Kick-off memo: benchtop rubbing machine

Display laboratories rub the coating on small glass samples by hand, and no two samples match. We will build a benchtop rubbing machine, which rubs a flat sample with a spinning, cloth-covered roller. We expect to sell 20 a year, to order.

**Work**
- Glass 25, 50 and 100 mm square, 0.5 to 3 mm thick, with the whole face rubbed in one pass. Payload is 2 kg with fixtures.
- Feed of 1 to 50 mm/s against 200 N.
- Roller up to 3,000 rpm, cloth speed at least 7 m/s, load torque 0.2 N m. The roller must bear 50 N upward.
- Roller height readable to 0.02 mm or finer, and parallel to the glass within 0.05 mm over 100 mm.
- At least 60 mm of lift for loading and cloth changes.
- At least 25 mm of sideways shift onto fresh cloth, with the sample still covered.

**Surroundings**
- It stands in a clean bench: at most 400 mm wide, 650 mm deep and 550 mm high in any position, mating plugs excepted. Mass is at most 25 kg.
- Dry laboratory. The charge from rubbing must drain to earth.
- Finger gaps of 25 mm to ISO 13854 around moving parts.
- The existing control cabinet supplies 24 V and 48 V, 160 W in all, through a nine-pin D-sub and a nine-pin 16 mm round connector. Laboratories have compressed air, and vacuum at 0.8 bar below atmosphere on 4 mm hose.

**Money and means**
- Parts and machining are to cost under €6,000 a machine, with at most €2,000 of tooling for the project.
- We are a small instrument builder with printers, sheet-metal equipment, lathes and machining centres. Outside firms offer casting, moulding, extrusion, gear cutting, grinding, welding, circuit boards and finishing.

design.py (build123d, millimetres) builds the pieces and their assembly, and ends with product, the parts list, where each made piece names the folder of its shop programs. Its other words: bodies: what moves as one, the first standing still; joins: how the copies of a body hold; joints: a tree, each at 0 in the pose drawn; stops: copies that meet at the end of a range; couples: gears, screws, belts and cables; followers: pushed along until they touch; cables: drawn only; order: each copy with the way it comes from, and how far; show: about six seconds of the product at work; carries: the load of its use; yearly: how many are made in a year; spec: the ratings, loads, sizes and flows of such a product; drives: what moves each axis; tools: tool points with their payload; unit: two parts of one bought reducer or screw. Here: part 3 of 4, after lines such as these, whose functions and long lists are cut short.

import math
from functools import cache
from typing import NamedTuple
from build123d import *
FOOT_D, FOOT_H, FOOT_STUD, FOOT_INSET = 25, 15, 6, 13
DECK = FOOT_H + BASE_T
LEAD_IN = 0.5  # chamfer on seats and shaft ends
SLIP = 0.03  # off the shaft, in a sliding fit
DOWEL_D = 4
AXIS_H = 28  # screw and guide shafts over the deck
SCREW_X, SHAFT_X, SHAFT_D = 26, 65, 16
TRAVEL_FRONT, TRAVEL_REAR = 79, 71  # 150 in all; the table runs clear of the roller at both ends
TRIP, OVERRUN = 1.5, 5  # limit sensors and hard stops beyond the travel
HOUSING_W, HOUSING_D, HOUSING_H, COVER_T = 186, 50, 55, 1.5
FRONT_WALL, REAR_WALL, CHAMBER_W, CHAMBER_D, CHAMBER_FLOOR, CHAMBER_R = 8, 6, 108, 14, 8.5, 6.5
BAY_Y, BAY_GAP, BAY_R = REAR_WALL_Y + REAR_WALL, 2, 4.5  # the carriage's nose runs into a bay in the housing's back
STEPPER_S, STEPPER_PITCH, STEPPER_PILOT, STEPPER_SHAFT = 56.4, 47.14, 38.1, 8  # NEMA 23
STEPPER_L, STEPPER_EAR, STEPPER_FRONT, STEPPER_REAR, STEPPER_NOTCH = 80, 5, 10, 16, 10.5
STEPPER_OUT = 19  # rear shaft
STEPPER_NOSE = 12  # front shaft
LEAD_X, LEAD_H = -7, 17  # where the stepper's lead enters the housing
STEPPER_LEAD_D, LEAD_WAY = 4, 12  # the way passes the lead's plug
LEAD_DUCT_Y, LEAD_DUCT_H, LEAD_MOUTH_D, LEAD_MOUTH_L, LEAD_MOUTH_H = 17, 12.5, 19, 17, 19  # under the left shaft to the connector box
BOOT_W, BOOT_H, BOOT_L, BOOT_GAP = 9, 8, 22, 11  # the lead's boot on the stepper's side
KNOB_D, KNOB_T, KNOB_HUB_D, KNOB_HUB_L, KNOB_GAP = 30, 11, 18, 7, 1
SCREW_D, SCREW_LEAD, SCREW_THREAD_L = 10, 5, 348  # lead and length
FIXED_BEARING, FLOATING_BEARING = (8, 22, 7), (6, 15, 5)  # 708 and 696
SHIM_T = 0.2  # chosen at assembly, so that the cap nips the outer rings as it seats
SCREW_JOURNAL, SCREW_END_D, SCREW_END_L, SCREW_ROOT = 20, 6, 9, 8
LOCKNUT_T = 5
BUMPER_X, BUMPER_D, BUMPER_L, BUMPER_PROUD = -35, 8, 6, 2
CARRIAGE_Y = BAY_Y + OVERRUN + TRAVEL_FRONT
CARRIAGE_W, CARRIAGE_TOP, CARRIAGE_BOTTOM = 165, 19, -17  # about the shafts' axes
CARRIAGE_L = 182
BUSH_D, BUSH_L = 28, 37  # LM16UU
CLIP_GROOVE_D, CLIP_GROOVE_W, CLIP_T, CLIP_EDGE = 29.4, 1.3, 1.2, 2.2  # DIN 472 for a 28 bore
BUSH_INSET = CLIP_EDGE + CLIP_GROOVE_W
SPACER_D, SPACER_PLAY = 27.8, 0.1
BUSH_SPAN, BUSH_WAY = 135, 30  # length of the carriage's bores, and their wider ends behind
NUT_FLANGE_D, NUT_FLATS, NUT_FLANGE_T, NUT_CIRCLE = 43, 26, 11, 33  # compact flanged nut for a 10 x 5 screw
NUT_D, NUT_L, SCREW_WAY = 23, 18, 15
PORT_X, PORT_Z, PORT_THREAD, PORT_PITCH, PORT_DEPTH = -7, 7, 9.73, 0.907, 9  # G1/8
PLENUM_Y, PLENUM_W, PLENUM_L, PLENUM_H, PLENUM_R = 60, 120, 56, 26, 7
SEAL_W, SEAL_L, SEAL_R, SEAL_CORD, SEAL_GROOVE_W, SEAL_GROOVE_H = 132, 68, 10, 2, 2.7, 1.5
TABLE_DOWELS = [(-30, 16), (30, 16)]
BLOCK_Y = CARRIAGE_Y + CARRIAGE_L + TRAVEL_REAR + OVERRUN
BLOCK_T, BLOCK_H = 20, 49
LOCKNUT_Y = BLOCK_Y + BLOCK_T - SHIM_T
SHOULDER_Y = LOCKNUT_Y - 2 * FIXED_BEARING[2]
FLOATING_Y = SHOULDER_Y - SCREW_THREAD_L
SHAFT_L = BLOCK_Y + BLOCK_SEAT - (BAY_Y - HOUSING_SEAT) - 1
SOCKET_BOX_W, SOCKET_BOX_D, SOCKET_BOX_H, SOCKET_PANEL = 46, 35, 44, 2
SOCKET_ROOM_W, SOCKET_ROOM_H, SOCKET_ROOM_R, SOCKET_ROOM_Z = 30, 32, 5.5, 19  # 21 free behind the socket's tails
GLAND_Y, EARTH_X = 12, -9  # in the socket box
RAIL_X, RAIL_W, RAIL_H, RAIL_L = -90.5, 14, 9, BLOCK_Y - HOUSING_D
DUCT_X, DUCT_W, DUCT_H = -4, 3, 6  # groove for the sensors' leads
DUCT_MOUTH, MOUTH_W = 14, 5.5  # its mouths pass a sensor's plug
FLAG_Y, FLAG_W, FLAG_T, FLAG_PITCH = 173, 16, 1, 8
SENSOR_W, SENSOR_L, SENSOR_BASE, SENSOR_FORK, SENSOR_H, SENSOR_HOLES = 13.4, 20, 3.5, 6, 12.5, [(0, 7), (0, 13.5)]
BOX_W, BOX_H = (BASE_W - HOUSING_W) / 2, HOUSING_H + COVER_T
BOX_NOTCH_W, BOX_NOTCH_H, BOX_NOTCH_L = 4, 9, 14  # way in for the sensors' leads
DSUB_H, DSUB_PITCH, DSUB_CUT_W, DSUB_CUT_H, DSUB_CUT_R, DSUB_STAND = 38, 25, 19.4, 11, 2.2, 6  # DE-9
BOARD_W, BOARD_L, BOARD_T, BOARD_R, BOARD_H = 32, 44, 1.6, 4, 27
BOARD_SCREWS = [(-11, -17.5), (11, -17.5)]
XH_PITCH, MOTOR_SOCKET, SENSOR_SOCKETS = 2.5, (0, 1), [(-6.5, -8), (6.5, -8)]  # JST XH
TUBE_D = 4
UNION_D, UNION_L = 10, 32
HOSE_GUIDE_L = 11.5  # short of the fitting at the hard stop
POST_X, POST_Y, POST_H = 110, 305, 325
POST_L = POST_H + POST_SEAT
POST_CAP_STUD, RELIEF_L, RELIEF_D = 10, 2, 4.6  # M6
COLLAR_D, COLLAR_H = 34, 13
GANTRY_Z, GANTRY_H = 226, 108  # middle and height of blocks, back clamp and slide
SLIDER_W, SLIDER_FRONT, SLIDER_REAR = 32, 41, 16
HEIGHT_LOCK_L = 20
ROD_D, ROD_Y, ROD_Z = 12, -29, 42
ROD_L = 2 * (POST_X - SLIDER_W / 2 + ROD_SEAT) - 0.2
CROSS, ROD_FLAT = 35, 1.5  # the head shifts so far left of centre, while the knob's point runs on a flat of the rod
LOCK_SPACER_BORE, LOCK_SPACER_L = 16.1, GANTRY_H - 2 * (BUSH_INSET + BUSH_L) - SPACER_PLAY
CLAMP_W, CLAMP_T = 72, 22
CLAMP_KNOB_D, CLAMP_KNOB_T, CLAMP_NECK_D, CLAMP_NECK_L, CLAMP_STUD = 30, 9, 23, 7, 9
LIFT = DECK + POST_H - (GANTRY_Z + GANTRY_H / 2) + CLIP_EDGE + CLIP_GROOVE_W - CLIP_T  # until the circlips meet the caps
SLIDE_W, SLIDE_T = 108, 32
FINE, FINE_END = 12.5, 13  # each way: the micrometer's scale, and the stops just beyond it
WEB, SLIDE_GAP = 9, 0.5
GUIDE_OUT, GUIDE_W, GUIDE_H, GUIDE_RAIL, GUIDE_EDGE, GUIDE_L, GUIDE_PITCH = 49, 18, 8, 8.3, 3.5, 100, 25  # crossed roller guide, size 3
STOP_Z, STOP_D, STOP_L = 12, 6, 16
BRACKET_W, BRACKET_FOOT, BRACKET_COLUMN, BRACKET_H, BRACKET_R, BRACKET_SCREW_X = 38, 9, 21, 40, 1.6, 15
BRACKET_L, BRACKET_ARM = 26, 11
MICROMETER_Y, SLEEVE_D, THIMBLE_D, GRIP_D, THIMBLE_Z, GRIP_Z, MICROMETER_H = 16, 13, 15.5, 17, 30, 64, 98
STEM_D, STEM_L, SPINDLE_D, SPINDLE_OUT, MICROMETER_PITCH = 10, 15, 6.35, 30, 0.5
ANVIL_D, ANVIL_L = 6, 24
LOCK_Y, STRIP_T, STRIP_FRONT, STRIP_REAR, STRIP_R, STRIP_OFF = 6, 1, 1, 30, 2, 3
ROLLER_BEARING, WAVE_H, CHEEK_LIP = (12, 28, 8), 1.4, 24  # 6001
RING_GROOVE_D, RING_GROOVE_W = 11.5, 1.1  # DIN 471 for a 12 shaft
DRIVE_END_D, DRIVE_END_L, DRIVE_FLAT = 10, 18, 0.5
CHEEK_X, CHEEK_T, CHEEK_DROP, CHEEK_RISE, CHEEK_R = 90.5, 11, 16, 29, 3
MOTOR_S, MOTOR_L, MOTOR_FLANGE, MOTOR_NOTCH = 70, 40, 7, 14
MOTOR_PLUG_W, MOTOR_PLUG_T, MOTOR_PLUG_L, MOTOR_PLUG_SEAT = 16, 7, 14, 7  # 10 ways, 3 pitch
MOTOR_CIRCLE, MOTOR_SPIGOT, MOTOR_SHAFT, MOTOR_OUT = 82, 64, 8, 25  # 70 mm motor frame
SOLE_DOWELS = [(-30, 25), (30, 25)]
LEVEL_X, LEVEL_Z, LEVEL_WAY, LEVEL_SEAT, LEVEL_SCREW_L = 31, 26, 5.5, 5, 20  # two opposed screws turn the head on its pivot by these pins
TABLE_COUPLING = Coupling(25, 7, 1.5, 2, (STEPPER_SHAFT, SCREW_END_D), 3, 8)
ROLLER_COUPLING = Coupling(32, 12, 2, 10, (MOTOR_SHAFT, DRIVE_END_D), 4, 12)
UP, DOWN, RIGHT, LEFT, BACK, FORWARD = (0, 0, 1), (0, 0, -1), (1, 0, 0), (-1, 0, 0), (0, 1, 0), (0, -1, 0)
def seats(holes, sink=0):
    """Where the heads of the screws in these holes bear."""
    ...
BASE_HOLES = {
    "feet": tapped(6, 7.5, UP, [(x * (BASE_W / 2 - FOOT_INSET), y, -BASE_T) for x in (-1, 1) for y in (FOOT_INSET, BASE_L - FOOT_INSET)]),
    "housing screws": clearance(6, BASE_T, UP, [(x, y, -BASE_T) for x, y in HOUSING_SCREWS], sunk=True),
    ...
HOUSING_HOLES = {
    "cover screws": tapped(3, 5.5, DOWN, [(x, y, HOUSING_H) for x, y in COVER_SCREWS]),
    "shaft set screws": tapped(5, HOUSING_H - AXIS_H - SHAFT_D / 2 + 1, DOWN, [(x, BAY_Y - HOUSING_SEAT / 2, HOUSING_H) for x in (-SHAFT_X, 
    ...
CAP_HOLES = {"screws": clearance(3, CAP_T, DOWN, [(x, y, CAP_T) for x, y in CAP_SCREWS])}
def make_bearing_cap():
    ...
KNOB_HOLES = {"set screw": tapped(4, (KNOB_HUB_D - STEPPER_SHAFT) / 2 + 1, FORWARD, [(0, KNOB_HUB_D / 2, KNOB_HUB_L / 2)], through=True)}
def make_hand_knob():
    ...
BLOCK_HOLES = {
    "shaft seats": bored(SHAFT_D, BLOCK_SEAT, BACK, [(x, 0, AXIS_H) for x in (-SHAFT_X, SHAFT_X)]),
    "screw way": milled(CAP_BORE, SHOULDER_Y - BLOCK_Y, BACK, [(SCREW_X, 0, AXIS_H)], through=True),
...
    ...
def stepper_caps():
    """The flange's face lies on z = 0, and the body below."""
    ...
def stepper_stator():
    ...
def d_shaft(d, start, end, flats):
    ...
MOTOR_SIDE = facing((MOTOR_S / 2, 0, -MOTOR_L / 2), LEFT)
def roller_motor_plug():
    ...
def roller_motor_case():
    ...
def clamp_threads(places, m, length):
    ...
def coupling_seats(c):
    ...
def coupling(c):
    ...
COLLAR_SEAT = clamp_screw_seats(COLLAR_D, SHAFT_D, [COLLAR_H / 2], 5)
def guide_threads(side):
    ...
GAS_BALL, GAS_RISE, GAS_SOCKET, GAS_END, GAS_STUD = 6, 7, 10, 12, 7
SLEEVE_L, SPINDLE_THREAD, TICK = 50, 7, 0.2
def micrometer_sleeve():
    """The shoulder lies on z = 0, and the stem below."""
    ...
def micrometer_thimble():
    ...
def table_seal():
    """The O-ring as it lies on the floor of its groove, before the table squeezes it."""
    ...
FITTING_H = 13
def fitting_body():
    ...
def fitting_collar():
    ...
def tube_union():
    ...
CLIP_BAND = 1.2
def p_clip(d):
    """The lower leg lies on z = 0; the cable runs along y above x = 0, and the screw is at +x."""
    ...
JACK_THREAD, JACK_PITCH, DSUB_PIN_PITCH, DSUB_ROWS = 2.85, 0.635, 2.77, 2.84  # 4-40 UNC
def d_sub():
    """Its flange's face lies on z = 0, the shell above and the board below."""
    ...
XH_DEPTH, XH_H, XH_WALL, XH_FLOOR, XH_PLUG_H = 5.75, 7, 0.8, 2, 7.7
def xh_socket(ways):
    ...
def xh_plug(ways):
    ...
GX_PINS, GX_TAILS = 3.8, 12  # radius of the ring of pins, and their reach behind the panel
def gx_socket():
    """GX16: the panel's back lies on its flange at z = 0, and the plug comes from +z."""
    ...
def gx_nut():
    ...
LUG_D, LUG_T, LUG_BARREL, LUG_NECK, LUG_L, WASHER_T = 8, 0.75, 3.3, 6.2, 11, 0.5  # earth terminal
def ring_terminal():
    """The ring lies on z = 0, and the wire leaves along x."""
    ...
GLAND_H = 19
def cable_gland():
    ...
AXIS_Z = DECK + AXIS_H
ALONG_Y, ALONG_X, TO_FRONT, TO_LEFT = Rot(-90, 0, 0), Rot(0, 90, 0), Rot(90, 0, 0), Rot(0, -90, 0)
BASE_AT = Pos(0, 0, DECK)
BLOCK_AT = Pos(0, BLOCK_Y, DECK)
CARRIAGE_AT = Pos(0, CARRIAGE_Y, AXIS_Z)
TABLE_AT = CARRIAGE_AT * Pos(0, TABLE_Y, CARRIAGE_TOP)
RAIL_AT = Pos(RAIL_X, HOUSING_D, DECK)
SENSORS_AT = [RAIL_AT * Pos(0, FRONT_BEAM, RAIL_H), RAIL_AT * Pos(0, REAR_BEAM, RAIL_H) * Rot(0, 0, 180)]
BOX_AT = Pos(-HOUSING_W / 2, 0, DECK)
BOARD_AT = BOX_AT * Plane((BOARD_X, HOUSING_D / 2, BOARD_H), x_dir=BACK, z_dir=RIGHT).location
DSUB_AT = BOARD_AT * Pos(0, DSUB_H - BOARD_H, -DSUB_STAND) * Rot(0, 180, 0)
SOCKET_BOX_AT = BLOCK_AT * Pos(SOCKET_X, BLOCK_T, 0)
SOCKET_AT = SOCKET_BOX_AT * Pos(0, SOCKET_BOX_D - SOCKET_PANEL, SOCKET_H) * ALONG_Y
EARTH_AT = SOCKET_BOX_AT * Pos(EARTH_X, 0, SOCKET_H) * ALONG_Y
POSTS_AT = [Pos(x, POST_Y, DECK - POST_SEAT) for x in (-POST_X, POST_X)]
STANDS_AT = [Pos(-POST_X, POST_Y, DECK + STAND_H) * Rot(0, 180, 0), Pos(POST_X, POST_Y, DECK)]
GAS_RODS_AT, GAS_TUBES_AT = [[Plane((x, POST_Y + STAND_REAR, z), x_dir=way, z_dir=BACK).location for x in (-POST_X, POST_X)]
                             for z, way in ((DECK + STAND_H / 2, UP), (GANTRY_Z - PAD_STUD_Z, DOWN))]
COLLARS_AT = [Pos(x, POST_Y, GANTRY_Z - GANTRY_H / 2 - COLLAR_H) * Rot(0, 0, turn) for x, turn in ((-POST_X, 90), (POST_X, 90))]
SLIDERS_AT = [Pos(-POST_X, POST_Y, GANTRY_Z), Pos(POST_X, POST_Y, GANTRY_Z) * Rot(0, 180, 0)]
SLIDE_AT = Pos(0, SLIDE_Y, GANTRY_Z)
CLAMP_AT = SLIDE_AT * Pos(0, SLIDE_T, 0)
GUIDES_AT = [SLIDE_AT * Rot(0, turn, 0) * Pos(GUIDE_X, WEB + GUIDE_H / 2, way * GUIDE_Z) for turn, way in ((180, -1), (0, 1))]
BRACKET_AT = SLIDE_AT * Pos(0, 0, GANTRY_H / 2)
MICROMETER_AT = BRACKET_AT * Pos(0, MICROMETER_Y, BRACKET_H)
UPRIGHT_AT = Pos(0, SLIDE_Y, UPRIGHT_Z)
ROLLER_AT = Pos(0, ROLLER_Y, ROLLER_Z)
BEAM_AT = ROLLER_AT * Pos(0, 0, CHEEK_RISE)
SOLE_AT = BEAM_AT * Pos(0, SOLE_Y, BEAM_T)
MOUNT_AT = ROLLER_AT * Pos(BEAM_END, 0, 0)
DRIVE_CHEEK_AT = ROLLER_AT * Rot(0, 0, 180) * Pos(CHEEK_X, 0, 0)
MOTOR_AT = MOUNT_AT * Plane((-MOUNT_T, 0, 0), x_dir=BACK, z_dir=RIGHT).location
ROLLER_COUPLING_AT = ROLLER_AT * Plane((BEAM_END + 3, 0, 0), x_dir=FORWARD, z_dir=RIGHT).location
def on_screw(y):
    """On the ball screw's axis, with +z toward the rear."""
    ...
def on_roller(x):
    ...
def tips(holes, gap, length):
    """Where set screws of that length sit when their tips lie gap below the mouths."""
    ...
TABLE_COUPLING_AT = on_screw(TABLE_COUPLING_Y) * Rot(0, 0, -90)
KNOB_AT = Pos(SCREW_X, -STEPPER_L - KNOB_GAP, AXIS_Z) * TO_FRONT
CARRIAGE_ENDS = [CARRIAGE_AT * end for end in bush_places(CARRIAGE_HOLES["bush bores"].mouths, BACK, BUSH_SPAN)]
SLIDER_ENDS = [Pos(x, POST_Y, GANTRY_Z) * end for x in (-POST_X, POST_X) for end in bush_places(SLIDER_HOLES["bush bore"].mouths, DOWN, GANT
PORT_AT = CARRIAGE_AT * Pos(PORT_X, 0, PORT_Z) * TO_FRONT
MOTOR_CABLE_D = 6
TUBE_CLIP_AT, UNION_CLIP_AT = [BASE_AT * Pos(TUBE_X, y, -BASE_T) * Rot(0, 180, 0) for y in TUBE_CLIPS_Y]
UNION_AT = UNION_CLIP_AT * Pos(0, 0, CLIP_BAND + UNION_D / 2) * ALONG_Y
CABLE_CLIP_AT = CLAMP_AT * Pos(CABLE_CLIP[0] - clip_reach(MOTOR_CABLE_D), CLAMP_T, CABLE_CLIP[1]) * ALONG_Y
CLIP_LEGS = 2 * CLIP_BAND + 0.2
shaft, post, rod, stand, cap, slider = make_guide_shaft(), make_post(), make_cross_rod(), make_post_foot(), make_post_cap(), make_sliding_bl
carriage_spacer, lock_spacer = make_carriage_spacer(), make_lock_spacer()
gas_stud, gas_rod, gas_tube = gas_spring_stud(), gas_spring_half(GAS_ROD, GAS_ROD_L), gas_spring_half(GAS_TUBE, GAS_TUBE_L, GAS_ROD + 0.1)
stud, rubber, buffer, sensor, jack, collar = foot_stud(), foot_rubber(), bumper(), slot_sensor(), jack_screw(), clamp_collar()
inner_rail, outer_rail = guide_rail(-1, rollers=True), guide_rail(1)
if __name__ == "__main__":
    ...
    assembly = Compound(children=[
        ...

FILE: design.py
        *[at * seat * set_screw(5, 10) for at, holes, high in ((BASE_AT, HOUSING_HOLES, HOUSING_H), (BLOCK_AT, BLOCK_HOLES, BLOCK_H))
          for seat in tips(holes["shaft set screws"], high - AXIS_H - (SHAFT_D - SLIP) / 2, 10)],  # Shaft set screw

        on_screw(0) * stepper_caps(),  # Stepper caps-1
        on_screw(0) * stepper_stator(),  # Stepper stator-1
        on_screw(0) * d_shaft(STEPPER_SHAFT, -STEPPER_L - STEPPER_OUT, STEPPER_NOSE, (STEPPER_OUT, -STEPPER_L - STEPPER_OUT)),  # Stepper shaft-1
        *[BASE_AT * seat * cap_screw(4, 12) for seat in seats(HOUSING_HOLES["motor screws"], -STEPPER_EAR)],  # Stepper screw
        KNOB_AT * make_hand_knob(),  # Hand knob-1
        *[KNOB_AT * seat * set_screw(4, 5) for seat in tips(KNOB_HOLES["set screw"], (KNOB_HUB_D - STEPPER_SHAFT) / 2 + DRIVE_FLAT, 5)],  # Knob set screw
        TABLE_COUPLING_AT * coupling(TABLE_COUPLING),  # Table coupling-1
        *[TABLE_COUPLING_AT * seat * cap_screw(TABLE_COUPLING.screw, TABLE_COUPLING.screw_l) for seat in coupling_seats(TABLE_COUPLING)],  # Table coupling screw
        on_screw(FLOATING_Y) * ball_screw(),  # Ball screw-1
        *[on_screw(SHOULDER_Y + k * FIXED_BEARING[2]) * inner_ring(*FIXED_BEARING) for k in (0, 1)],  # Fixed bearing inner ring
        *[on_screw(SHOULDER_Y + k * FIXED_BEARING[2]) * outer_ring(*FIXED_BEARING) for k in (0, 1)],  # Fixed bearing outer ring
        on_screw(LOCKNUT_Y) * slotted_nut(14, FIXED_BEARING[0], LOCKNUT_T, 12),  # Bearing locknut-1
        on_screw(LOCKNUT_Y) * tube(FIXED_BEARING[1] - 0.1, 16, SHIM_T),  # Bearing shim-1
        on_screw(BLOCK_Y + BLOCK_T) * make_bearing_cap(),  # Bearing cap-1
        *[on_screw(BLOCK_Y + BLOCK_T) * seat * button_screw(3, 10) for seat in seats(CAP_HOLES["screws"])],  # Bearing cap screw
        on_screw(FLOATING_Y - FLOATING_BEARING[2]) * inner_ring(*FLOATING_BEARING),  # Floating bearing inner ring-1
        on_screw(FLOATING_Y - FLOATING_BEARING[2]) * outer_ring(*FLOATING_BEARING),  # Floating bearing outer ring-1
        on_screw(FLOATING_Y - FLOATING_BEARING[2] - 0.7) * shaft_circlip(5.7, 0.7, 2.7, 1.3, 1.2, 2.4, 1.5),  # Screw circlip-1

        CARRIAGE_AT * make_carriage(),  # Carriage-1
        *[end * Pos(0, 0, BUSH_INSET) * ball_bush() for end in CARRIAGE_ENDS],  # Carriage bush
        *[end * Pos(0, 0, BUSH_INSET - CLIP_T) * bore_circlip() for end in CARRIAGE_ENDS],  # Carriage circlip
        *[end * Pos(0, 0, BUSH_INSET + BUSH_L + SPACER_PLAY / 2) * carriage_spacer for end in CARRIAGE_ENDS[::2]],  # Carriage spacer
        on_screw(CARRIAGE_Y) * ball_nut(),  # Ball nut-1
        *[on_screw(CARRIAGE_Y) * seat * cap_screw(4, 12) for seat in seats(NUT_HOLES["screws"])],  # Ball nut screw
        PORT_AT * fitting_body(),  # Vacuum fitting-1
        PORT_AT * fitting_collar(),  # Vacuum fitting collar-1
        TABLE_AT * make_table(),  # Table-1
        *[TABLE_AT * seat * button_screw(3, 5) for seat in seats(TABLE_HOLES["outer zones"])],  # Zone plug
        TABLE_AT * Pos(0, PLENUM_Y, -SEAL_GROOVE_H) * table_seal(),  # Table O-ring-1
        *[TABLE_AT * Pos(x, y, -6) * dowel(DOWEL_D, 12) for x, y in TABLE_DOWELS],  # Table dowel
        *[CARRIAGE_AT * seat * cap_screw(5, 45) for seat in seats(CARRIAGE_HOLES["table screws"])],  # Table screw
        CARRIAGE_AT * Pos(-CARRIAGE_W / 2, FLAG_Y, 0) * make_sensor_flag(),  # Sensor flag-1
        *[CARRIAGE_AT * seat * button_screw(3, 6) for seat in seats(CARRIAGE_HOLES["flag screws"], -FLAG_T)],  # Flag screw

        RAIL_AT * make_sensor_rail(),  # Sensor rail-1
        *[RAIL_AT * seat * button_screw(3, 16) for seat in seats(RAIL_HOLES["base screws"])],  # Rail screw
        *[at * sensor for at in SENSORS_AT],  # Limit sensor
        *[RAIL_AT * seat * button_screw(3, 10) for seat in seats(RAIL_HOLES["sensor screws"], -SENSOR_BASE)],  # Sensor screw
        BOX_AT * make_connector_box(),  # Connector box-1
        *[BOX_AT * seat * cap_screw(3, 35) for seat in seats(BOX_HOLES["housing screws"])],  # Box screw
        BOARD_AT * make_junction_board(),  # Junction board-1
        *[BOARD_AT * Pos(u, v, BOARD_T) * button_screw(3, 8) for u, v in BOARD_SCREWS],  # Board screw
        DSUB_AT * d_sub(),  # D-sub connector-1
        *[BOX_AT * seat * jack for seat in seats(BOX_HOLES["jack screws"])],  # Jack screw
        BOARD_AT * Pos(*MOTOR_SOCKET, BOARD_T) * xh_socket(4),  # Stepper socket-1
        BOARD_AT * Pos(*MOTOR_SOCKET, BOARD_T) * xh_plug(4),  # Stepper plug-1
        *[BOARD_AT * Pos(u, v, BOARD_T) * xh_socket(3) for u, v in SENSOR_SOCKETS],  # Sensor socket
        *[BOARD_AT * Pos(u, v, BOARD_T) * xh_plug(3) for u, v in SENSOR_SOCKETS],  # Sensor plug
        EARTH_AT * ring_terminal(),  # Earth terminal-1
        EARTH_AT * Pos(0, 0, LUG_T) * tube(9, 4.3, WASHER_T),  # Earth washer-1
        EARTH_AT * Pos(0, 0, LUG_T + WASHER_T) * button_screw(4, 8),  # Earth screw-1
        SOCKET_BOX_AT * make_socket_box(),  # Socket box-1
        *[SOCKET_BOX_AT * seat * cap_screw(3, 40) for seat in seats(SOCKET_BOX_HOLES["block screws"])],  # Socket box screw
        SOCKET_AT * gx_socket(),  # Roller motor socket-1
        SOCKET_AT * gx_nut(),  # Socket nut-1
        *[SOCKET_BOX_AT * seat * cable_gland() for seat in seats(SOCKET_BOX_HOLES["gland"])],  # Cable gland
        TUBE_CLIP_AT * p_clip(TUBE_D),  # Tube clip-1
        UNION_CLIP_AT * p_clip(UNION_D),  # Union clip-1
        UNION_AT * tube_union(),  # Vacuum inlet union-1
        *[BASE_AT * seat * button_screw(4, 8) for seat in seats(BASE_HOLES["tube clips"], -CLIP_LEGS)],  # Tube clip screw

        *[at * post for at in POSTS_AT],  # Post
        *[at * stand for at in STANDS_AT],  # Post foot
        *[at * seat * cap_screw(5, 16) for at in STANDS_AT for seat in seats(STAND_HOLES["clamp screw"])],  # Post clamp screw
        *[BASE_AT * seat * cap_screw(6, 16) for name in ("post screws", "post foot screws") for seat in seats(BASE_HOLES[name])],  # Post screw
        *[at * Pos(0, 0, POST_L) * cap for at in POSTS_AT],  # Post cap
        *[at * collar for at in COLLARS_AT],  # Collar
        *[at * COLLAR_SEAT[0] * cap_screw(5, 12) for at in COLLARS_AT],  # Collar screw
        *[at * gas_stud for at in GAS_RODS_AT + GAS_TUBES_AT],  # Gas spring stud
        *[at * gas_rod for at in GAS_RODS_AT],  # Gas spring rod
        *[at * gas_tube for at in GAS_TUBES_AT],  # Gas spring tube

        *[at * slider for at in SLIDERS_AT],  # Sliding block
        *[end * Pos(0, 0, BUSH_INSET) * ball_bush() for end in SLIDER_ENDS],  # Post bush
        *[end * Pos(0, 0, BUSH_INSET - CLIP_T) * bore_circlip() for end in SLIDER_ENDS],  # Post circlip
        *[at * Pos(0, 0, -LOCK_SPACER_L / 2) * lock_spacer for at in SLIDERS_AT],  # Lock spacer
        *[at * Pos(0, (SHAFT_D - SLIP) / 2 + HEIGHT_LOCK_L, 0) * ALONG_Y * thumb_screw(5, HEIGHT_LOCK_L, 20, 4, 11.5, 24) for at in SLIDERS_AT],  # Height lock screw
        *[Pos(-ROD_L / 2, POST_Y + ROD_Y, GANTRY_Z + z) * ALONG_X * Rot(0, 0, 90) * rod for z in (-ROD_Z, ROD_Z)],  # Cross rod
        *[at * seat * set_screw(4, 6) for at in SLIDERS_AT for seat in tips(SLIDER_HOLES["rod set screws"], SLIDER_FRONT + ROD_Y - (ROD_D - SLIP) / 2, 6)],  # Rod set screw
        CLAMP_AT * make_back_clamp(),  # Back clamp-1
        CLAMP_AT * Pos(0, CLAMP_T / 2, ROD_Z + ROD_D / 2 + CLAMP_STUD) * make_clamp_knob(),  # Clamp knob-1
        *[CLAMP_AT * seat * dowel(DOWEL_D, 12) for seat in seats(CLAMP_HOLES["dowels"], 6)],  # Slide dowel
        CABLE_CLIP_AT * p_clip(MOTOR_CABLE_D),  # Cable clip-1
        *[CLAMP_AT * seat * button_screw(4, 8) for seat in seats(CLAMP_HOLES["cable clip"], -CLIP_LEGS)],  # Cable clip screw

        SLIDE_AT * make_slide_base(),  # Slide base-1
        *[CLAMP_AT * seat * cap_screw(5, 25) for seat in seats(CLAMP_HOLES["slide screws"])],  # Slide screw
        *[at * inner_rail for at in GUIDES_AT],  # Inner guide rail
        *[SLIDE_AT * seat * cap_screw(4, 16) for seat in seats(SLIDE_BASE_HOLES["guide screws"])],  # Inner rail screw
        MICROMETER_AT * Pos(0, 0, -SPINDLE_OUT - ANVIL_L) * dowel(ANVIL_D, ANVIL_L),  # Anvil-1
        *[SLIDE_AT * seat * tube(8, 4.2, STRIP_OFF) for seat in seats(SLIDE_BASE_HOLES["strip screws"])],  # Strip spacer
        SLIDE_AT * Pos(-SLIDE_W / 2 - STRIP_OFF, 0, 0) * make_lock_strip(),  # Lock strip-1
        *[SLIDE_AT * seat * cap_screw(4, 10) for seat in seats(SLIDE_BASE_HOLES["strip screws"], -STRIP_OFF - STRIP_T)],  # Strip screw
        SLIDE_AT * make_slide_plate(),  # Slide plate-1
        *[at * outer_rail for at in GUIDES_AT],  # Outer guide rail
        *[SLIDE_AT * seat * cap_screw(4, 10) for seat in seats(SLIDE_PLATE_HOLES["guide screws"])],  # Outer rail screw
        *[SLIDE_AT * seat * set_screw(3, 5) for seat in seats(SLIDE_PLATE_HOLES["preload screws"])],  # Preload screw
        SLIDE_AT * Pos(0, LEAD_IN, STOP_Z) * ALONG_Y * pull_dowel(STOP_D, STOP_L),  # Stop pin-1
        *[SLIDE_AT * seat * tube(6, 3.2, STRIP_OFF) for seat in seats(SLIDE_PLATE_HOLES["lock screw"])],  # Slide lock spacer
        *[SLIDE_AT * seat * thumb_screw(3, 10, 12, 4, 9, 14) for seat in seats(SLIDE_PLATE_HOLES["lock screw"], -STRIP_OFF - STRIP_T)],  # Slide lock screw
        *[SLIDE_AT * seat * set_screw(3, LEVEL_SCREW_L) for holes in (SLIDE_PLATE_HOLES["left levelling screw"], SLIDE_PLATE_HOLES["right levelling screw"])
          for seat in tips(holes, holes.depth, LEVEL_SCREW_L)],  # Levelling screw
        BRACKET_AT * make_micrometer_bracket(),  # Micrometer bracket-1
        *[SLIDE_AT * seat * cap_screw(3, 16) for seat in seats(SLIDE_PLATE_HOLES["bracket screws"], -BRACKET_FOOT)],  # Bracket screw
        MICROMETER_AT * micrometer_sleeve(),  # Micrometer sleeve-1
        MICROMETER_AT * micrometer_thimble(),  # Micrometer thimble-1

        MICROMETER_AT * Pos(0, 0, -BRACKET_ARM) * Rot(180, 0, 0) * slotted_nut(14, STEM_D, STEM_L - BRACKET_ARM, 13.4),  # Micrometer nut-1

        UPRIGHT_AT * make_head_upright(),  # Head upright-1
        *[UPRIGHT_AT * seat * cap_screw(4, 10) for seat in seats(UPRIGHT_HOLES["slide screws"])],  # Head screw
        *[UPRIGHT_AT * seat * make_pivot_boss() for seat in seats(UPRIGHT_HOLES["pivot"])],  # Pivot boss
        *[UPRIGHT_AT * seat * dowel(DOWEL_D, 12) for seat in seats(UPRIGHT_HOLES["levelling pins"], LEVEL_SEAT)],  # Levelling pin
        *[UPRIGHT_AT * seat * dowel(DOWEL_D, 10) for seat in seats(UPRIGHT_HOLES["foot dowels"], 6)],  # Upright dowel
        SOLE_AT * make_head_foot(),  # Head foot-1
        *[SOLE_AT * seat * cap_screw(3, 12) for seat in seats(SOLE_HOLES["upright screws"])],  # Upright screw
        *[SOLE_AT * seat * cap_screw(4, 12) for seat in seats(SOLE_HOLES["beam screws"])],  # Beam screw
        *[SOLE_AT * Pos(x, y, -6) * dowel(DOWEL_D, 10) for x, y in SOLE_DOWELS],  # Foot dowel
        BEAM_AT * make_roller_beam(),  # Roller beam-1
        *[BEAM_AT * seat * dowel(DOWEL_D, 12) for name in ("cheek dowels", "motor plate dowels") for seat in seats(BEAM_HOLES[name], 6)],  # Beam dowel
        DRIVE_CHEEK_AT * make_drive_cheek(),  # Drive cheek-1
        ROLLER_AT * Pos(CHEEK_X, 0, 0) * make_far_cheek(),  # Far cheek-1
        *[BEAM_AT * seat * cap_screw(4, 16) for seat in seats(BEAM_HOLES["cheek screws"])],  # Cheek screw
        *[on_roller(x) * inner_ring(*ROLLER_BEARING) for x in (-JOURNAL_END, CHEEK_X)],  # Roller bearing inner ring
        *[on_roller(x) * outer_ring(*ROLLER_BEARING) for x in (-JOURNAL_END, CHEEK_X)],  # Roller bearing outer ring
        on_roller(JOURNAL_END) * wave_washer(),  # Wave washer-1
        on_roller(-JOURNAL_END - 1) * shaft_circlip(RING_GROOVE_D, 1, 3.3, 1.8, 1.7, 3.4, 3.3),  # Roller circlip-1
        ROLLER_AT * TO_LEFT * make_roller_core(),  # Roller core-1
        ROLLER_AT * TO_LEFT * make_roller_cover(),  # Roller cover-1
        ROLLER_COUPLING_AT * coupling(ROLLER_COUPLING),  # Roller coupling-1
        *[ROLLER_COUPLING_AT * seat * cap_screw(ROLLER_COUPLING.screw, ROLLER_COUPLING.screw_l) for seat in coupling_seats(ROLLER_COUPLING)],  # Roller coupling screw
        MOUNT_AT * make_motor_plate(),  # Motor plate-1
        *[MOUNT_AT * seat * cap_screw(4, 12) for seat in seats(MOUNT_HOLES["beam screws"])],  # Motor plate screw
        MOTOR_AT * roller_motor_case(),  # Roller motor-1
        MOTOR_AT * d_shaft(MOTOR_SHAFT, 5 - MOTOR_L, MOTOR_OUT, (MOTOR_OUT,)),  # Roller motor shaft-1
        MOTOR_AT * MOTOR_SIDE * roller_motor_plug(),  # Roller motor plug-1
        *[MOUNT_AT * seat * cap_screw(5, 14) for seat in seats(MOUNT_HOLES["motor screws"], -MOTOR_FLANGE)],  # Roller motor screw
    ])


# ================================================================ product
ANODISED, BLACK = "#1e2026 anodised aluminium", "blackened steel"


def made(name, material="aluminium 6061-T6", finish=ANODISED, **more):
    return {name: {"folder": name.lower().replace(" ", "_"), "material": material, "finish": finish, **more}}


def standard(bought, *names, finish="stainless steel", **more):
    return {name: {"bought": bought, "finish": finish, **more} for name in names}


def unit(name, bought, material, finish, grams, **more):
    return {name: {"bought": bought, "material": material, "finish": finish, "grams": grams, **more}}


def thread(male, d, pitch, start, end, x=0):
    return {"male": male, "d": d, "pitch": pitch, "from": [x, 0, start], "to": [x, 0, end]}


def copies(name, count, first=1):
    return [f"{name}-{k}" for k in range(first, first + count)]


def put(name, way, travel, count=1, first=1):
    return {"put": copies(name, count, first), "from": list(way), "travel": travel}


def put_unit(names, way, travel, number=1):
    return {"put": [f"{name}-{number}" for name in names], "from": list(way), "travel": travel}


def built(name, way, travel, steps):
    return [{"group": name, "steps": steps}, {"put": [f"@{name}"], "from": list(way), "travel": travel}]


def start(name, number=1):
    return {"put": [f"{name}-{number}"]}


def point(place):
    return list(place.position)


STEPPER = "NEMA stepper motor 23, 56 x 80, double D shaft 8, 12 and 19 long, 2.8 A, 1.9 N m"
ROLLER_MOTOR = "brushless motor 70 x 40 with Hall sensors, 48 V 80 W, 3000 rpm, 0.25 N m, 0.5 peak"
BALL_SCREW = "ball screw and nut 10 x 5, thread 348 long, 2.9 kN"
GUIDE = "crossed roller guide, size 3, 100 long, pair of rails with cage"
MICROMETER = "micrometer head 25 mm, 0.01, lead screw 0.5, stem 10"
FOOT = "rubber foot with stud 25 x 15, M6 x 6, 27 kg"
FITTING = "brass one-touch tube connector, male G1/8, with sealing ring, for 4 mm tube, wide release ring, vacuum to 10 bar"
FIXED, FLOATING, SEALED = "angular contact ball bearing 708, 8 x 22 x 7", "ball bearing 696-2RS, 6 x 15 x 5", "ball bearing 6001-2RZ, 12 x 28 x 8, non-contact seals"
BUSH, BORE_CLIP = "linear ball bush 16 x 28 x 37, standard, 774 N", "bore circlip DIN 472 28 x 1.2, groove 29.4 x 1.3"
GAS_SPRING = "gas spring 4/12, stroke 90, length 235, 25 N, ball sockets, M4 studs"
SHAFTING = dict(material="hardened shaft steel", finish="ground steel")
SHEET = dict(material="aluminium 5052-H32")

PIECES = {
    **made("Base plate"),
    **made("Front housing"),
    **made("Housing cover", **SHEET),
    **made("Hose guide", "PTFE", "black plastic"),
    **made("Bearing cap"),
    **made("Hand knob", finish="#3c404a anodised aluminium"),
    **made("Guide shaft", **SHAFTING),
    **made("Rear block"),
    **made("Socket box"),
    **made("Carriage", threads=[{"male": False, "d": PORT_THREAD, "pitch": PORT_PITCH, "from": [PORT_X, 0, PORT_Z], "to": [PORT_X, PORT_DEPTH, PORT_Z]}]),
    **made("Carriage spacer", finish="aluminium"),
    **made("Table", finish="#e4e5e8 anodised aluminium"),
    **made("Sensor flag", "stainless steel 304", "stainless steel"),
    **made("Sensor rail"),
    **made("Connector box"),
    **made("Junction board", "FR4", "green plastic"),
    **made("Post", **SHAFTING, threads=[thread(False, 6, 1, POST_L, POST_L - 13)]),
    **made("Post cap", threads=[thread(True, 6, 1, -RELIEF_L, -POST_CAP_STUD)]),
    **made("Post foot"),
    **made("Sliding block"),
    **made("Lock spacer", "brass C360", "brass"),
    **made("Cross rod", **SHAFTING),
    **made("Back clamp", threads=[{"male": False, "d": 6, "pitch": 1, "from": [0, CLAMP_T / 2, GANTRY_H / 2], "to": [0, CLAMP_T / 2, ROD_Z + ROD_D / 2]}]),
    **made("Clamp knob", "steel C45", BLACK, threads=[thread(True, 6, 1, -RELIEF_L, -CLAMP_STUD)]),
    **made("Slide base"),
    **made("Slide plate"),
    **made("Micrometer bracket", finish="aluminium"),
    **made("Lock strip", "stainless steel 304", "stainless steel"),
    **made("Head upright"),
    **made("Pivot boss"),
    **made("Head foot"),
    **made("Roller beam"),
    **made("Drive cheek"),
    **made("Far cheek"),
    **made("Motor plate"),
    **made("Roller core"),
    **made("Roller cover", "fabric", "black fabric"),

    **unit("Stepper caps", STEPPER, "die-cast aluminium", "aluminium", 150),
    **unit("Stepper stator", STEPPER, "laminated steel", "black paint", 900),
    **unit("Stepper shaft", STEPPER, "stainless steel 303", "ground steel", 45),
    **unit("Roller motor", ROLLER_MOTOR, "die-cast aluminium", "black paint", 720),
    **unit("Roller motor shaft", ROLLER_MOTOR, "steel", "ground steel", 22),
    **unit("Ball screw", BALL_SCREW, "bearing steel", "bright steel", 205,
           threads=[thread(True, SCREW_D, SCREW_LEAD, 0, SCREW_THREAD_L),
                    thread(True, FIXED_BEARING[0], 1, SCREW_THREAD_L + 2 * FIXED_BEARING[2] - 1, SCREW_THREAD_L + SCREW_JOURNAL)]),
    **unit("Ball nut", BALL_SCREW, "bearing steel", BLACK, 110, threads=[thread(False, SCREW_D, SCREW_LEAD, 1, NUT_FLANGE_T + NUT_L)]),
    **unit("Table coupling", "double disc clamp coupling 25 x 19, bores 8 and 6, 2 N m", "aluminium", "aluminium", 20,
           threads=clamp_threads(coupling_seats(TABLE_COUPLING), TABLE_COUPLING.screw, TABLE_COUPLING.screw_l + 2)),
    **unit("Roller coupling", "double disc clamp coupling 32 x 38, bores 8 and 10, 3 N m", "aluminium", "aluminium", 65,
           threads=clamp_threads(coupling_seats(ROLLER_COUPLING), ROLLER_COUPLING.screw, ROLLER_COUPLING.screw_l + 2)),
    **unit("Fixed bearing inner ring", FIXED, "bearing steel", "ground steel", 4),
    **unit("Fixed bearing outer ring", FIXED, "bearing steel", "ground steel", 8),
    **unit("Floating bearing inner ring", FLOATING, "bearing steel", "ground steel", 1.5),
    **unit("Floating bearing outer ring", FLOATING, "bearing steel", "ground steel", 2.5),
    **unit("Roller bearing inner ring", SEALED, "bearing steel", "ground steel", 7),
    **unit("Roller bearing outer ring", SEALED, "bearing steel", "ground steel", 14),
    **unit("Bearing locknut", "slotted bearing locknut M8x1, 14 x 5, self-locking", "steel", BLACK, 4, threads=[thread(False, FIXED_BEARING[0], 1, 0, LOCKNUT_T)]),
    **unit("Bearing shim", "shim ring DIN 988 16 x 22 x 0.2", "steel", "bright steel", 0.3),
    **unit("Carriage bush", BUSH, "bearing steel", "ground steel", 69),
    **unit("Post bush", BUSH, "bearing steel", "ground steel", 69),
    **unit("Carriage circlip", BORE_CLIP, "spring steel", "bright steel", 1.8, flexible=True),
    **unit("Post circlip", BORE_CLIP, "spring steel", "bright steel", 1.8, flexible=True),
    **unit("Screw circlip", "shaft circlip DIN 471 6 x 0.7, groove 5.7 x 0.8", "spring steel", BLACK, 0.1, flexible=True),
    **unit("Roller circlip", "shaft circlip DIN 471 12 x 1, groove 11.5 x 1.1", "spring steel", BLACK, 0.5, flexible=True),
    **unit("Wave washer", "wave spring washer for bearing 6001, 27.6 x 23 x 0.3, free height 2.5, 40 N at 1.4", "spring steel", "bright steel", 0.4, flexible=True),
    **unit("Inner guide rail", GUIDE, "bearing steel", BLACK, 50, threads=guide_threads(-1)),
    **unit("Outer guide rail", GUIDE, "bearing steel", BLACK, 45, threads=guide_threads(1)),
    **unit("Micrometer sleeve", MICROMETER, "steel", "satin chrome", 42,
           threads=[thread(True, STEM_D, 0.5, -STEM_L, 1 - BRACKET_ARM), thread(False, SPINDLE_THREAD, MICROMETER_PITCH, SLEEVE_L - 15, SLEEVE_L)]),
    **unit("Micrometer thimble", MICROMETER, "steel", "satin chrome", 75, threads=[thread(True, SPINDLE_THREAD, MICROMETER_PITCH, 10, GRIP_Z)]),
    **unit("Micrometer nut", "slotted stem nut M10x0.5, 14 x 4", "steel", "satin chrome", 2, threads=[thread(False, STEM_D, 0.5, 0, STEM_L - BRACKET_ARM)]),
    **unit("Anvil", "hardened dowel pin 6 m6 x 24, steel, ISO 8734", "hardened steel", "ground steel", 5),
    **unit("Stop pin", "hardened pull dowel pin 6 m6 x 16, M4 inside, steel, ISO 8735", "hardened steel", "ground steel", 3),
    **unit("Collar", "clamp shaft collar 16 x 34 x 13, M5", "aluminium", ANODISED, 22, threads=clamp_threads(COLLAR_SEAT, 5, 14)),
    **unit("Gas spring stud", GAS_SPRING, "zinc steel", "zinc steel", 2.5, threads=[thread(True, 4, 0.7, 0, -GAS_STUD)]),
    **unit("Gas spring rod", GAS_SPRING, "steel C35", "chrome", 14),
    **unit("Gas spring tube", GAS_SPRING, "mild steel S235", "black paint", 40),
    **unit("Height lock screw", "knurled thumb screw M5 x 20, with collar, head 20 x 11.5, brass tip", "stainless steel 303", "stainless steel", 17,
           threads=[thread(True, 5, 0.8, 0, -HEIGHT_LOCK_L)]),
    **unit("Slide lock screw", "knurled thumb screw M3 x 10, with collar, head 12 x 9", "stainless steel 303", "stainless steel", 5, threads=[thread(True, 3, 0.5, 0, -10)]),
    **unit("Slide lock spacer", "aluminium round spacer M3 x 3, plain, outside 6", "aluminium", "aluminium", 0.2),
    **unit("Strip spacer", "aluminium round spacer M4 x 3, plain, outside 8", "aluminium", "aluminium", 0.3),
    **unit("Zone plug", "self-sealing button screw M3 x 5, captive NBR ring under the head", "stainless steel 304", "stainless steel", 0.5,
           threads=[thread(True, 3, 0.5, 0, -5)]),
    **unit("Foot stud", FOOT, "zinc steel", "zinc steel", 8, threads=[thread(True, 6, 1, 0, FOOT_STUD)]),
    **unit("Foot rubber", FOOT, "rubber", "black rubber", 6.5),
    **unit("Bumper", "polyurethane bumper plug 8 x 6", "TPU", "black rubber", 0.4),
    **unit("Lead bush", "split rubber cable bush for a 12 mm hole, 4 mm cable, 8 long", "rubber", "black rubber", 1.2),
    **unit("Table O-ring", "O-ring 120 x 2, NBR", "rubber NBR", "black rubber", 1.5),
    **unit("Vacuum fitting", FITTING, "brass", "brass", 13, threads=[thread(True, PORT_THREAD, PORT_PITCH, 0, -6)]),
    **unit("Vacuum fitting collar", FITTING, "pom", "#1f7fe0 plastic", 0.3),
    **unit("Vacuum inlet union", "push-in pneumatic straight union, 4 mm tube, 10 bar", "pom", "black plastic", 4),
    **unit("Tube clip", "nylon P-clip 4 mm, 10 wide, M4, black", "pa6", "black plastic", 0.5, flexible=True),
    **unit("Union clip", "nylon P-clip 10 mm, 10 wide, M4, black", "pa6", "black plastic", 0.9, flexible=True),
    **unit("Cable clip", "nylon P-clip 6 mm, 10 wide, M4, black", "pa6", "black plastic", 0.6, flexible=True),
    **unit("Limit sensor", "slot photo sensor, 6 mm slot, NPN light-on, 5 to 24 V, 15 mA", "PBT", "black plastic", 3),
    **unit("D-sub connector", "D-sub connector DE-9, pins, straight, for a board, 250 V, 5 A", "steel", "nickel", 7,
           threads=[thread(False, JACK_THREAD, JACK_PITCH, 0, -DSUB_STAND, x * DSUB_PITCH / 2) for x in (-1, 1)]),
    **unit("Jack screw", "D-sub jack screw 4-40 x 6.5", "brass", "nickel", 0.8, threads=[thread(True, JACK_THREAD, JACK_PITCH, 0, -6.5)]),
    **unit("Stepper socket", "board socket JST B4B-XH-A, 4 ways, 3 A", "pa6", "white plastic", 0.5),
    **unit("Stepper plug", "crimp plug JST XHP-4, 4 ways, 3 A", "pa6", "white plastic", 0.4),
    **unit("Sensor socket", "board socket JST B3B-XH-A, 3 ways, 3 A", "pa6", "white plastic", 0.4),
    **unit("Sensor plug", "crimp plug JST XHP-3, 3 ways, 3 A", "pa6", "white plastic", 0.3),
    **unit("Roller motor socket", "GX aviation connector, 16 mm panel socket, 9 pins, 125 V, 5 A", "zinc alloy, nickel plated", "nickel", 12,
           threads=[thread(True, 16, 1, 0, 11.5)]),
    **unit("Roller motor plug", "keyed crimp plug, 10 ways, 3 mm pitch, 5 A", "pa6", "black plastic", 1),
    **unit("Socket nut", "panel nut M16x1, 18 x 2", "brass, nickel plated", "nickel", 1.4, threads=[thread(False, 16, 1, SOCKET_PANEL, SOCKET_PANEL + 2)]),
    **unit("Earth terminal", "bare crimp ring terminal M4, 0.5-1.5 mm2", "copper, tinned", "tin", 0.6),
    **unit("Cable gland", "cable gland M12x1.5, nylon, for 3 to 6.5 mm", "pa6", "black plastic", 4, threads=[thread(True, 12, 1.5, 0, -8)]),

    **standard("ISO4762 M6x16", "Rear block screw", "Post screw"),
    **standard("ISO4762 M6x14", "Housing screw"),
    **standard("ISO4762 M5x45", "Table screw"),
    **standard("ISO4762 M5x25", "Slide screw"),
    **standard("ISO4762 M5x16", "Post clamp screw"),
    **standard("ISO4762 M5x14", "Roller motor screw"),
    **standard("ISO4762 M5x12", "Collar screw"),
    **standard("ISO4762 M4x16", "Inner rail screw", "Cheek screw"),
    **standard("ISO4762 M4x12", "Stepper screw", "Ball nut screw", "Beam screw", "Roller coupling screw", "Motor plate screw"),
    **standard("ISO4762 M4x10", "Head screw", "Strip screw"),
    **standard("ISO4762 M4x10", "Outer rail screw", finish=BLACK),
    **standard("ISO4762 M3x40", "Socket box screw"),
    **standard("ISO4762 M3x35", "Box screw"),
    **standard("ISO4762 M3x16", "Bracket screw", finish=BLACK),
    **standard("ISO4762 M3x12", "Upright screw"),
    **standard("ISO4762 M3x8", "Table coupling screw"),
    **standard("ISO7380 M4x8", "Tube clip screw", "Cable clip screw", "Earth screw"),
    **standard("ISO7380 M3x16", "Rail screw"),
    **standard("ISO7380 M3x10", "Bearing cap screw", "Sensor screw"),
    **standard("ISO7380 M3x8", "Board screw"),
    **standard("ISO7380 M3x6", "Flag screw"),
    **standard("ISO7380 M3x6", "Cover screw", finish=BLACK),
    **standard("ISO4026 M5x10", "Shaft set screw"),
    **standard("ISO4026 M4x6", "Rod set screw"),
    **standard("ISO4026 M4x5", "Knob set screw"),
    **standard("ISO4026 M3x20", "Levelling screw"),
    **standard("ISO4026 M3x5", "Preload screw"),
    **standard("ISO2338 4x20", "Base dowel"),
    **standard("ISO2338 4x12", "Table dowel", "Slide dowel", "Beam dowel", "Levelling pin"),
    **standard("ISO2338 4x10", "Foot dowel", "Upright dowel"),
    **standard("DIN137 M4", "Earth washer"),
}


def each(**counts):
    return [copy for name, count in counts.items() for copy in copies(name.replace("_", " "), count)]


BODIES = {
    "frame": ["Base plate-1"],
    "table": [*each(Carriage=1, Carriage_bush=4, Carriage_circlip=4, Carriage_spacer=2, Ball_nut=1, Ball_nut_screw=4, Vacuum_fitting=1, Vacuum_fitting_collar=1,
                    Table=1, Zone_plug=2, Table_dowel=2, Table_screw=4, Sensor_flag=1, Flag_screw=2), "Table O-ring-1"],
    "screw": each(Ball_screw=1, Fixed_bearing_inner_ring=2, Floating_bearing_inner_ring=1, Bearing_locknut=1, Screw_circlip=1, Table_coupling=1, Table_coupling_screw=2,
                  Stepper_shaft=1, Hand_knob=1, Knob_set_screw=1),
    "gantry": [*each(Sliding_block=2, Post_bush=4, Post_circlip=4, Lock_spacer=2, Height_lock_screw=2, Cross_rod=2, Rod_set_screw=4, Gas_spring_tube=2),
               *copies("Gas spring stud", 2, first=3)],
    "carrier": each(Back_clamp=1, Clamp_knob=1, Cable_clip=1, Cable_clip_screw=1, Slide_base=1, Slide_dowel=2, Slide_screw=4, Inner_guide_rail=2, Inner_rail_screw=8, Anvil=1,
                    Lock_strip=1, Strip_spacer=2, Strip_screw=2),
    "head": each(Slide_plate=1, Outer_guide_rail=2, Outer_rail_screw=8, Preload_screw=4, Stop_pin=1, Slide_lock_screw=1, Slide_lock_spacer=1, Levelling_screw=2,
                 Micrometer_bracket=1, Bracket_screw=2, Micrometer_sleeve=1, Micrometer_nut=1, Head_upright=1, Head_screw=4, Pivot_boss=1, Levelling_pin=2, Upright_dowel=2,
                 Head_foot=1, Upright_screw=4, Beam_screw=4, Foot_dowel=2, Roller_beam=1, Beam_dowel=6, Drive_cheek=1, Far_cheek=1, Cheek_screw=6,
                 Roller_bearing_outer_ring=2, Wave_washer=1, Motor_plate=1, Motor_plate_screw=2, Roller_motor=1, Roller_motor_plug=1, Roller_motor_screw=4),
    "thimble": ["Micrometer thimble-1"],
    "roller": each(Roller_core=1, Roller_cover=1, Roller_bearing_inner_ring=2, Roller_circlip=1, Roller_coupling=1, Roller_coupling_screw=2, Roller_motor_shaft=1),
}

JOINS = [
    *[[f"Base dowel-{k}", "Base plate-1", "press"] for k in (1, 2, 3, 4)],
    ["Bumper-1", "Front housing-1", "press"], ["Bumper-2", "Rear block-1", "press"], ["Lead bush-1", "Front housing-1", "press"],
    ["Table coupling-1", "Stepper shaft-1", "clamp"], ["Table coupling-1", "Ball screw-1", "clamp"],
    *[[f"Table dowel-{k}", "Carriage-1", "press"] for k in (1, 2)],
    *[[socket, "Junction board-1", "solder"] for socket in ("D-sub connector-1", "Stepper socket-1", "Sensor socket-1", "Sensor socket-2")],
    ["Stepper plug-1", "Stepper socket-1", "press"], *[[f"Sensor plug-{k}", f"Sensor socket-{k}", "press"] for k in (1, 2)],  # friction catches, undone by hand
    ["Union clip-1", "Vacuum inlet union-1", "clamp"],
    *[[f"{clamp}-{k}", f"Post-{k}", "clamp"] for clamp in ("Post foot", "Collar") for k in (1, 2)],
    ["Anvil-1", "Slide base-1", "press"], ["Stop pin-1", "Slide plate-1", "press"],
    *[[f"{pin}-{k}", "Head upright-1", "press"] for pin in ("Levelling pin", "Upright dowel") for k in (1, 2)],
    *[[f"Slide dowel-{k}", "Back clamp-1", "press"] for k in (1, 2)], ["Pivot boss-1", "Head upright-1", "press"],
    *[[f"Foot dowel-{k}", "Roller beam-1", "press"] for k in (1, 2)], *[[f"Beam dowel-{k}", "Roller beam-1", "press"] for k in range(1, 7)],
    ["Roller cover-1", "Roller core-1", "glue"],  # double-sided tape, peeled off with the worn cloth
    *[[f"Roller bearing inner ring-{k}", "Roller core-1", "press"] for k in (1, 2)],
    ["Roller coupling-1", "Roller motor shaft-1", "clamp"], ["Roller coupling-1", "Roller core-1", "clamp"],
    ["Roller motor plug-1", "Roller motor-1", "press"],  # a latch, undone by hand
]

FEED = [-TRAVEL_FRONT - OVERRUN + BUMPER_PROUD, TRAVEL_REAR + OVERRUN - BUMPER_PROUD]  # from bumper to bumper
TURNS = FINE_END / MICROMETER_PITCH * 360
CLEAR_OF_TABLE = {"coarse height": 20}
JOINTS = [
    {"name": "table feed", "type": "slide", "on": "frame", "moves": "table", "at": point(CARRIAGE_AT * Pos(0, BUSH_SPAN / 2, 0)), "axis": list(BACK), "range": FEED},
    {"name": "ball screw", "type": "hinge", "on": "frame", "moves": "screw", "at": point(on_screw(SHOULDER_Y)), "axis": list(BACK)},
    {"name": "coarse height", "type": "slide", "on": "frame", "moves": "gantry", "at": [0, POST_Y, GANTRY_Z], "axis": list(UP), "range": [0, LIFT],
     "holds_by": ["Height lock screw-1", "Post-1"]},  # each post has such a screw
    {"name": "cross shift", "type": "slide", "on": "gantry", "moves": "carrier", "at": [0, POST_Y + ROD_Y, GANTRY_Z], "axis": list(RIGHT), "range": [-CROSS, 0],
     "holds_by": ["Clamp knob-1", "Cross rod-2"]},
    {"name": "fine height", "type": "slide", "on": "carrier", "moves": "head", "at": point(SLIDE_AT * Pos(0, WEB + GUIDE_H / 2, 0)), "axis": list(UP),
     "range": [-FINE_END, FINE_END], "after": CLEAR_OF_TABLE},
    {"name": "micrometer", "type": "screw", "on": "head", "moves": "thimble", "at": point(MICROMETER_AT), "axis": list(UP), "pitch": MICROMETER_PITCH, "range": [-TURNS, TURNS],
     "after": CLEAR_OF_TABLE},
    {"name": "roller", "type": "hinge", "on": "head", "moves": "roller", "at": point(ROLLER_AT), "axis": list(RIGHT)},
]


def cable(d, finish, *through):
    return {"d": d, "finish": finish, "through": [[body, list(at), list(way)] for body, at, way in through]}


SENSOR_LEAD_D, CORE_WIRE_D = 2, 1.8
LEAD_Z, PORT_HEIGHT = DECK + LEAD_H, AXIS_Z + PORT_Z
STEPPER_PLUG, *SENSOR_PLUGS = [(BOARD_AT * Pos(u, v, BOARD_T + XH_FLOOR + XH_PLUG_H)).position for u, v in (MOTOR_SOCKET, *SENSOR_SOCKETS)]
CABLE_RISE = 56
JACKET_END = (SOCKET_BOX_AT * Pos(0, GLAND_Y, SOCKET_ROOM_Z + SOCKET_ROOM_H / 2 - 3)).position


def stepper_lead():
    """Through its bush, along the chamber, and under the left shaft to the connector box."""
    bend, low = 3 * STEPPER_LEAD_D, DECK + LEAD_DUCT_H
    return cable(STEPPER_LEAD_D, "black rubber", ("frame", (LEAD_X, -BOOT_GAP, LEAD_Z), BACK), ("frame", (LEAD_X, FRONT_WALL - 1, LEAD_Z), BACK),
                 ("frame", (LEAD_X - bend - 1, FRONT_WALL + bend - 0.5, LEAD_Z), LEFT), ("frame", (CHAMBER_R - CHAMBER_W / 2, LEAD_DUCT_Y, low + 1), LEFT),
                 ("frame", (LEAD_MOUTH_L + 2 - HOUSING_W / 2, LEAD_DUCT_Y, low + 1), LEFT), ("frame", STEPPER_PLUG, LEFT))


def sensor_lead(mouth, plug, layer):
    """Down through its mouth in the rail, along the duct, and up inside the connector box."""
    x, y, z, bend = RAIL_X + DUCT_X, HOUSING_D + mouth, DECK + (layer + 0.7) * (SENSOR_LEAD_D + 0.4), 3.5 * SENSOR_LEAD_D
    return cable(SENSOR_LEAD_D, "black rubber", ("frame", (x, y + DUCT_MOUTH / 2, DECK + RAIL_H + 1), (0, -1, -0.5)), ("frame", (x, y - DUCT_MOUTH / 2 - 2, z), FORWARD),
                 ("frame", (x, HOUSING_D, z), FORWARD), ("frame", (x, HOUSING_D - BOX_NOTCH_L + 4, z + 2.5), (0, -1, 0.5)),
                 ("frame", (plug.X + bend + 3, plug.Y + 2, plug.Z - bend), (-0.3, -0.5, 1)), ("frame", plug, LEFT))


def roller_motor_cable():
    """Behind the head to the clip on the back clamp, then in a standing loop to the gland."""
    plug = (MOTOR_AT * MOTOR_SIDE * Pos(0, 0, MOTOR_PLUG_L)).position
    clip = (CABLE_CLIP_AT * Pos(0, 0, CLIP_BAND + MOTOR_CABLE_D / 2)).position
    gland, bend = (SOCKET_BOX_AT * Pos(0, GLAND_Y, SOCKET_BOX_H + GLAND_H)).position, 3.5 * MOTOR_CABLE_D
    span = gland.Y - clip.Y
    return cable(MOTOR_CABLE_D, "black rubber", ("head", plug, BACK), ("head", plug + (bend, bend, 0), RIGHT),
                 ("carrier", clip - (0, 0, 6), UP), ("carrier", clip + (0, 0, 6), UP),
                 ("frame", clip + (0, span / 2, CABLE_RISE), BACK), ("frame", (gland.X, gland.Y, clip.Z - CABLE_RISE / 2), DOWN),
                 ("frame", gland, DOWN), ("frame", JACKET_END, DOWN))


def roller_motor_core(angle):
    """From the cable's jacket to a tail of the round socket."""
    tail = (SOCKET_AT * Rot(0, 0, angle) * Pos(GX_PINS, 0, -GX_TAILS)).position
    return cable(CORE_WIRE_D, "black plastic", ("frame", JACKET_END + (0.7 * (tail.X - JACKET_END.X), 0, 0), DOWN), ("frame", tail, BACK))


def earth_lead():
    """From the round socket's earth pin to the frame."""
    barrel, bend = (EARTH_AT * Pos(LUG_L, 0, LUG_BARREL / 2)).position, 3.5 * CORE_WIRE_D
    return cable(CORE_WIRE_D, "#8fbf30 plastic", ("frame", barrel - (LUG_L - LUG_NECK, 0, 0), RIGHT), ("frame", barrel, RIGHT), ("frame", barrel + (bend, bend, 0), BACK),
                 ("frame", (SOCKET_AT * Pos(GX_PINS, 0, -GX_TAILS)).position, BACK))


def vacuum_tube():
    """Soft polyurethane hose, 4 x 2.5. It lies fast under the base, turns up in a free loop of R33 before it, and runs straight through its guide.
    The loop rolls in and out by half the table's stroke, so the hose meets no edge; the guide drags with 0.5 N, half of what would bow it."""
    union, clip = UNION_AT.position, (TUBE_CLIP_AT * Pos(0, 0, CLIP_BAND + TUBE_D / 2)).position
    leg = (TRAVEL_REAR + OVERRUN) / 2
    lower, upper = Vector(clip.X, -leg, clip.Z), Vector(PORT_X, -leg, PORT_HEIGHT)
    across = upper - lower
    return cable(TUBE_D, "#9aa0a8 plastic air hose", ("frame", union - (0, 2, 0), FORWARD), ("frame", union - (0, UNION_L / 2 + 4, 0), FORWARD),
                 ("frame", clip + (0, 6, 0), FORWARD), ("frame", clip - (0, 6, 0), FORWARD), ("frame", lower, FORWARD),
                 ("frame", lower + across / 2 - (0, across.length / 2, 0), across.normalized()), ("frame", upper, BACK),
                 ("frame", (PORT_X, 0, PORT_HEIGHT), BACK), ("frame", (PORT_X, HOSE_GUIDE_L, PORT_HEIGHT), BACK),
                 ("table", (PORT_X, CARRIAGE_Y - FITTING_H - 3, PORT_HEIGHT), BACK), ("table", (PORT_X, CARRIAGE_Y - 3, PORT_HEIGHT), BACK))


# The screws of both motors, the bearing cap and the table's coupling, and the set screws of shafts, knob and guides, go in with medium thread-locking compound.
# Those that are eased to level or change the roller go in dry.
ORDER = [
    start("Base plate"),
    *[put_unit(("Foot stud", "Foot rubber"), DOWN, 10, k) for k in (1, 2, 3, 4)],
    put("Tube clip", DOWN, 10),
    *built("vacuum inlet", DOWN, 15, [start("Union clip"), put("Vacuum inlet union", BACK, 25)]),
    put("Tube clip screw", DOWN, 12, 2),
    *built("limit sensors", UP, 15, [start("Sensor rail"), put("Limit sensor", UP, 10, 2), put("Sensor screw", UP, 14, 4)]),
    put("Rail screw", UP, 20, 6),
    *built("housing", UP, 20, [start("Front housing"), put("Bumper", BACK, 10)]),
    put("Base dowel", DOWN, 22, 2), put("Housing screw", DOWN, 25, 4),
    put("Guide shaft", BACK, 20, 2),
    put("Shaft set screw", UP, 22, 2),
    *built("carriage", BACK, SHAFT_L + 10, [
        start("Carriage"),
        {"put": ["Carriage circlip-1", "Carriage circlip-3"], "from": list(FORWARD), "travel": 6},
        {"put": ["Carriage bush-1", "Carriage bush-3"], "from": list(BACK), "travel": CARRIAGE_L},
        put("Carriage spacer", BACK, CARRIAGE_L - BUSH_L, 2),
        {"put": ["Carriage bush-2", "Carriage bush-4"], "from": list(BACK), "travel": CARRIAGE_L - BUSH_SPAN + BUSH_L + 6},
        {"put": ["Carriage circlip-2", "Carriage circlip-4"], "from": list(BACK), "travel": CARRIAGE_L - BUSH_SPAN + 6},
        put_unit(("Ball screw", "Ball nut"), FORWARD, SCREW_THREAD_L),
        put("Ball nut screw", FORWARD, 20, 4),
        put_unit(("Vacuum fitting", "Vacuum fitting collar"), FORWARD, 10),
        put("Table dowel", UP, 10, 2), put("Table O-ring", UP, 5), put("Table", UP, 12), put("Table screw", DOWN, 55, 4), put("Zone plug", UP, 10, 2),
        put("Sensor flag", LEFT, 10), put("Flag screw", LEFT, 10, 2)]),
    *built("rear block", BACK, 30, [start("Rear block"), put("Bumper", FORWARD, 10, first=2)]),
    put("Base dowel", DOWN, 22, 2, first=3), put("Rear block screw", DOWN, 25, 2),
    put("Shaft set screw", UP, 16, 2, first=3),
    *[put_unit(("Fixed bearing inner ring", "Fixed bearing outer ring"), BACK, SCREW_JOURNAL + 5, k) for k in (1, 2)],
    put("Bearing shim", BACK, 10), put("Bearing cap", BACK, 10), put("Bearing cap screw", BACK, 14, 4), put("Bearing locknut", BACK, 10),
    put("Earth terminal", BACK, 10), put("Earth washer", BACK, 10), put("Earth screw", BACK, 12),
    *built("socket box", BACK, 15, [start("Socket box"), put("Roller motor socket", FORWARD, SOCKET_BOX_D + 15), put("Socket nut", BACK, 14), put("Cable gland", UP, 12)]),
    put("Socket box screw", BACK, 45, 2),
    put_unit(("Floating bearing inner ring", "Floating bearing outer ring"), FORWARD, BAY_Y + 5), put("Screw circlip", FORWARD, BAY_Y),
    put("Hose guide", FORWARD, HOSE_GUIDE_L + 3),
    *built("table motor", FORWARD, 30, [{"put": each(Stepper_caps=1, Stepper_stator=1, Stepper_shaft=1)}, put("Table coupling", BACK, 15), put("Table coupling screw", UP, 15)]),
    put("Stepper screw", FORWARD, 15, 4), put("Table coupling screw", UP, 35, first=2),
    {"put": ["Lead bush-1"], "path": [[0, FRONT_WALL + 1, 0], [-20, 0, 0], [0, 0, HOUSING_H]]},
    put("Hand knob", FORWARD, 22), put("Knob set screw", UP, 10),
    *built("connector box", LEFT, 20, [
        start("Connector box"),
        *built("board", RIGHT, BOX_W + 5, [start("Junction board"), put("D-sub connector", LEFT, 8), put("Stepper socket", RIGHT, 8), put("Sensor socket", RIGHT, 8, 2)]),
        put("Board screw", RIGHT, BOX_W + 5, 2), put("Jack screw", LEFT, 10, 2), put("Stepper plug", RIGHT, BOX_W), put("Sensor plug", RIGHT, BOX_W, 2)]),
    put("Box screw", LEFT, 42, 4),
    put("Housing cover", UP, 10), put("Cover screw", UP, 10, 4),

    put("Post", UP, 10, 2), put("Post screw", DOWN, 25, 2),
    put("Post foot", UP, POST_H + 5, 2), put("Post clamp screw", LEFT, 25), put("Post clamp screw", RIGHT, 25, first=2), put("Post screw", DOWN, 25, 4, first=3),
    put("Collar", UP, DECK + POST_H - GANTRY_Z + GANTRY_H / 2 + COLLAR_H + 5, 2), put("Collar screw", BACK, 25, 2),
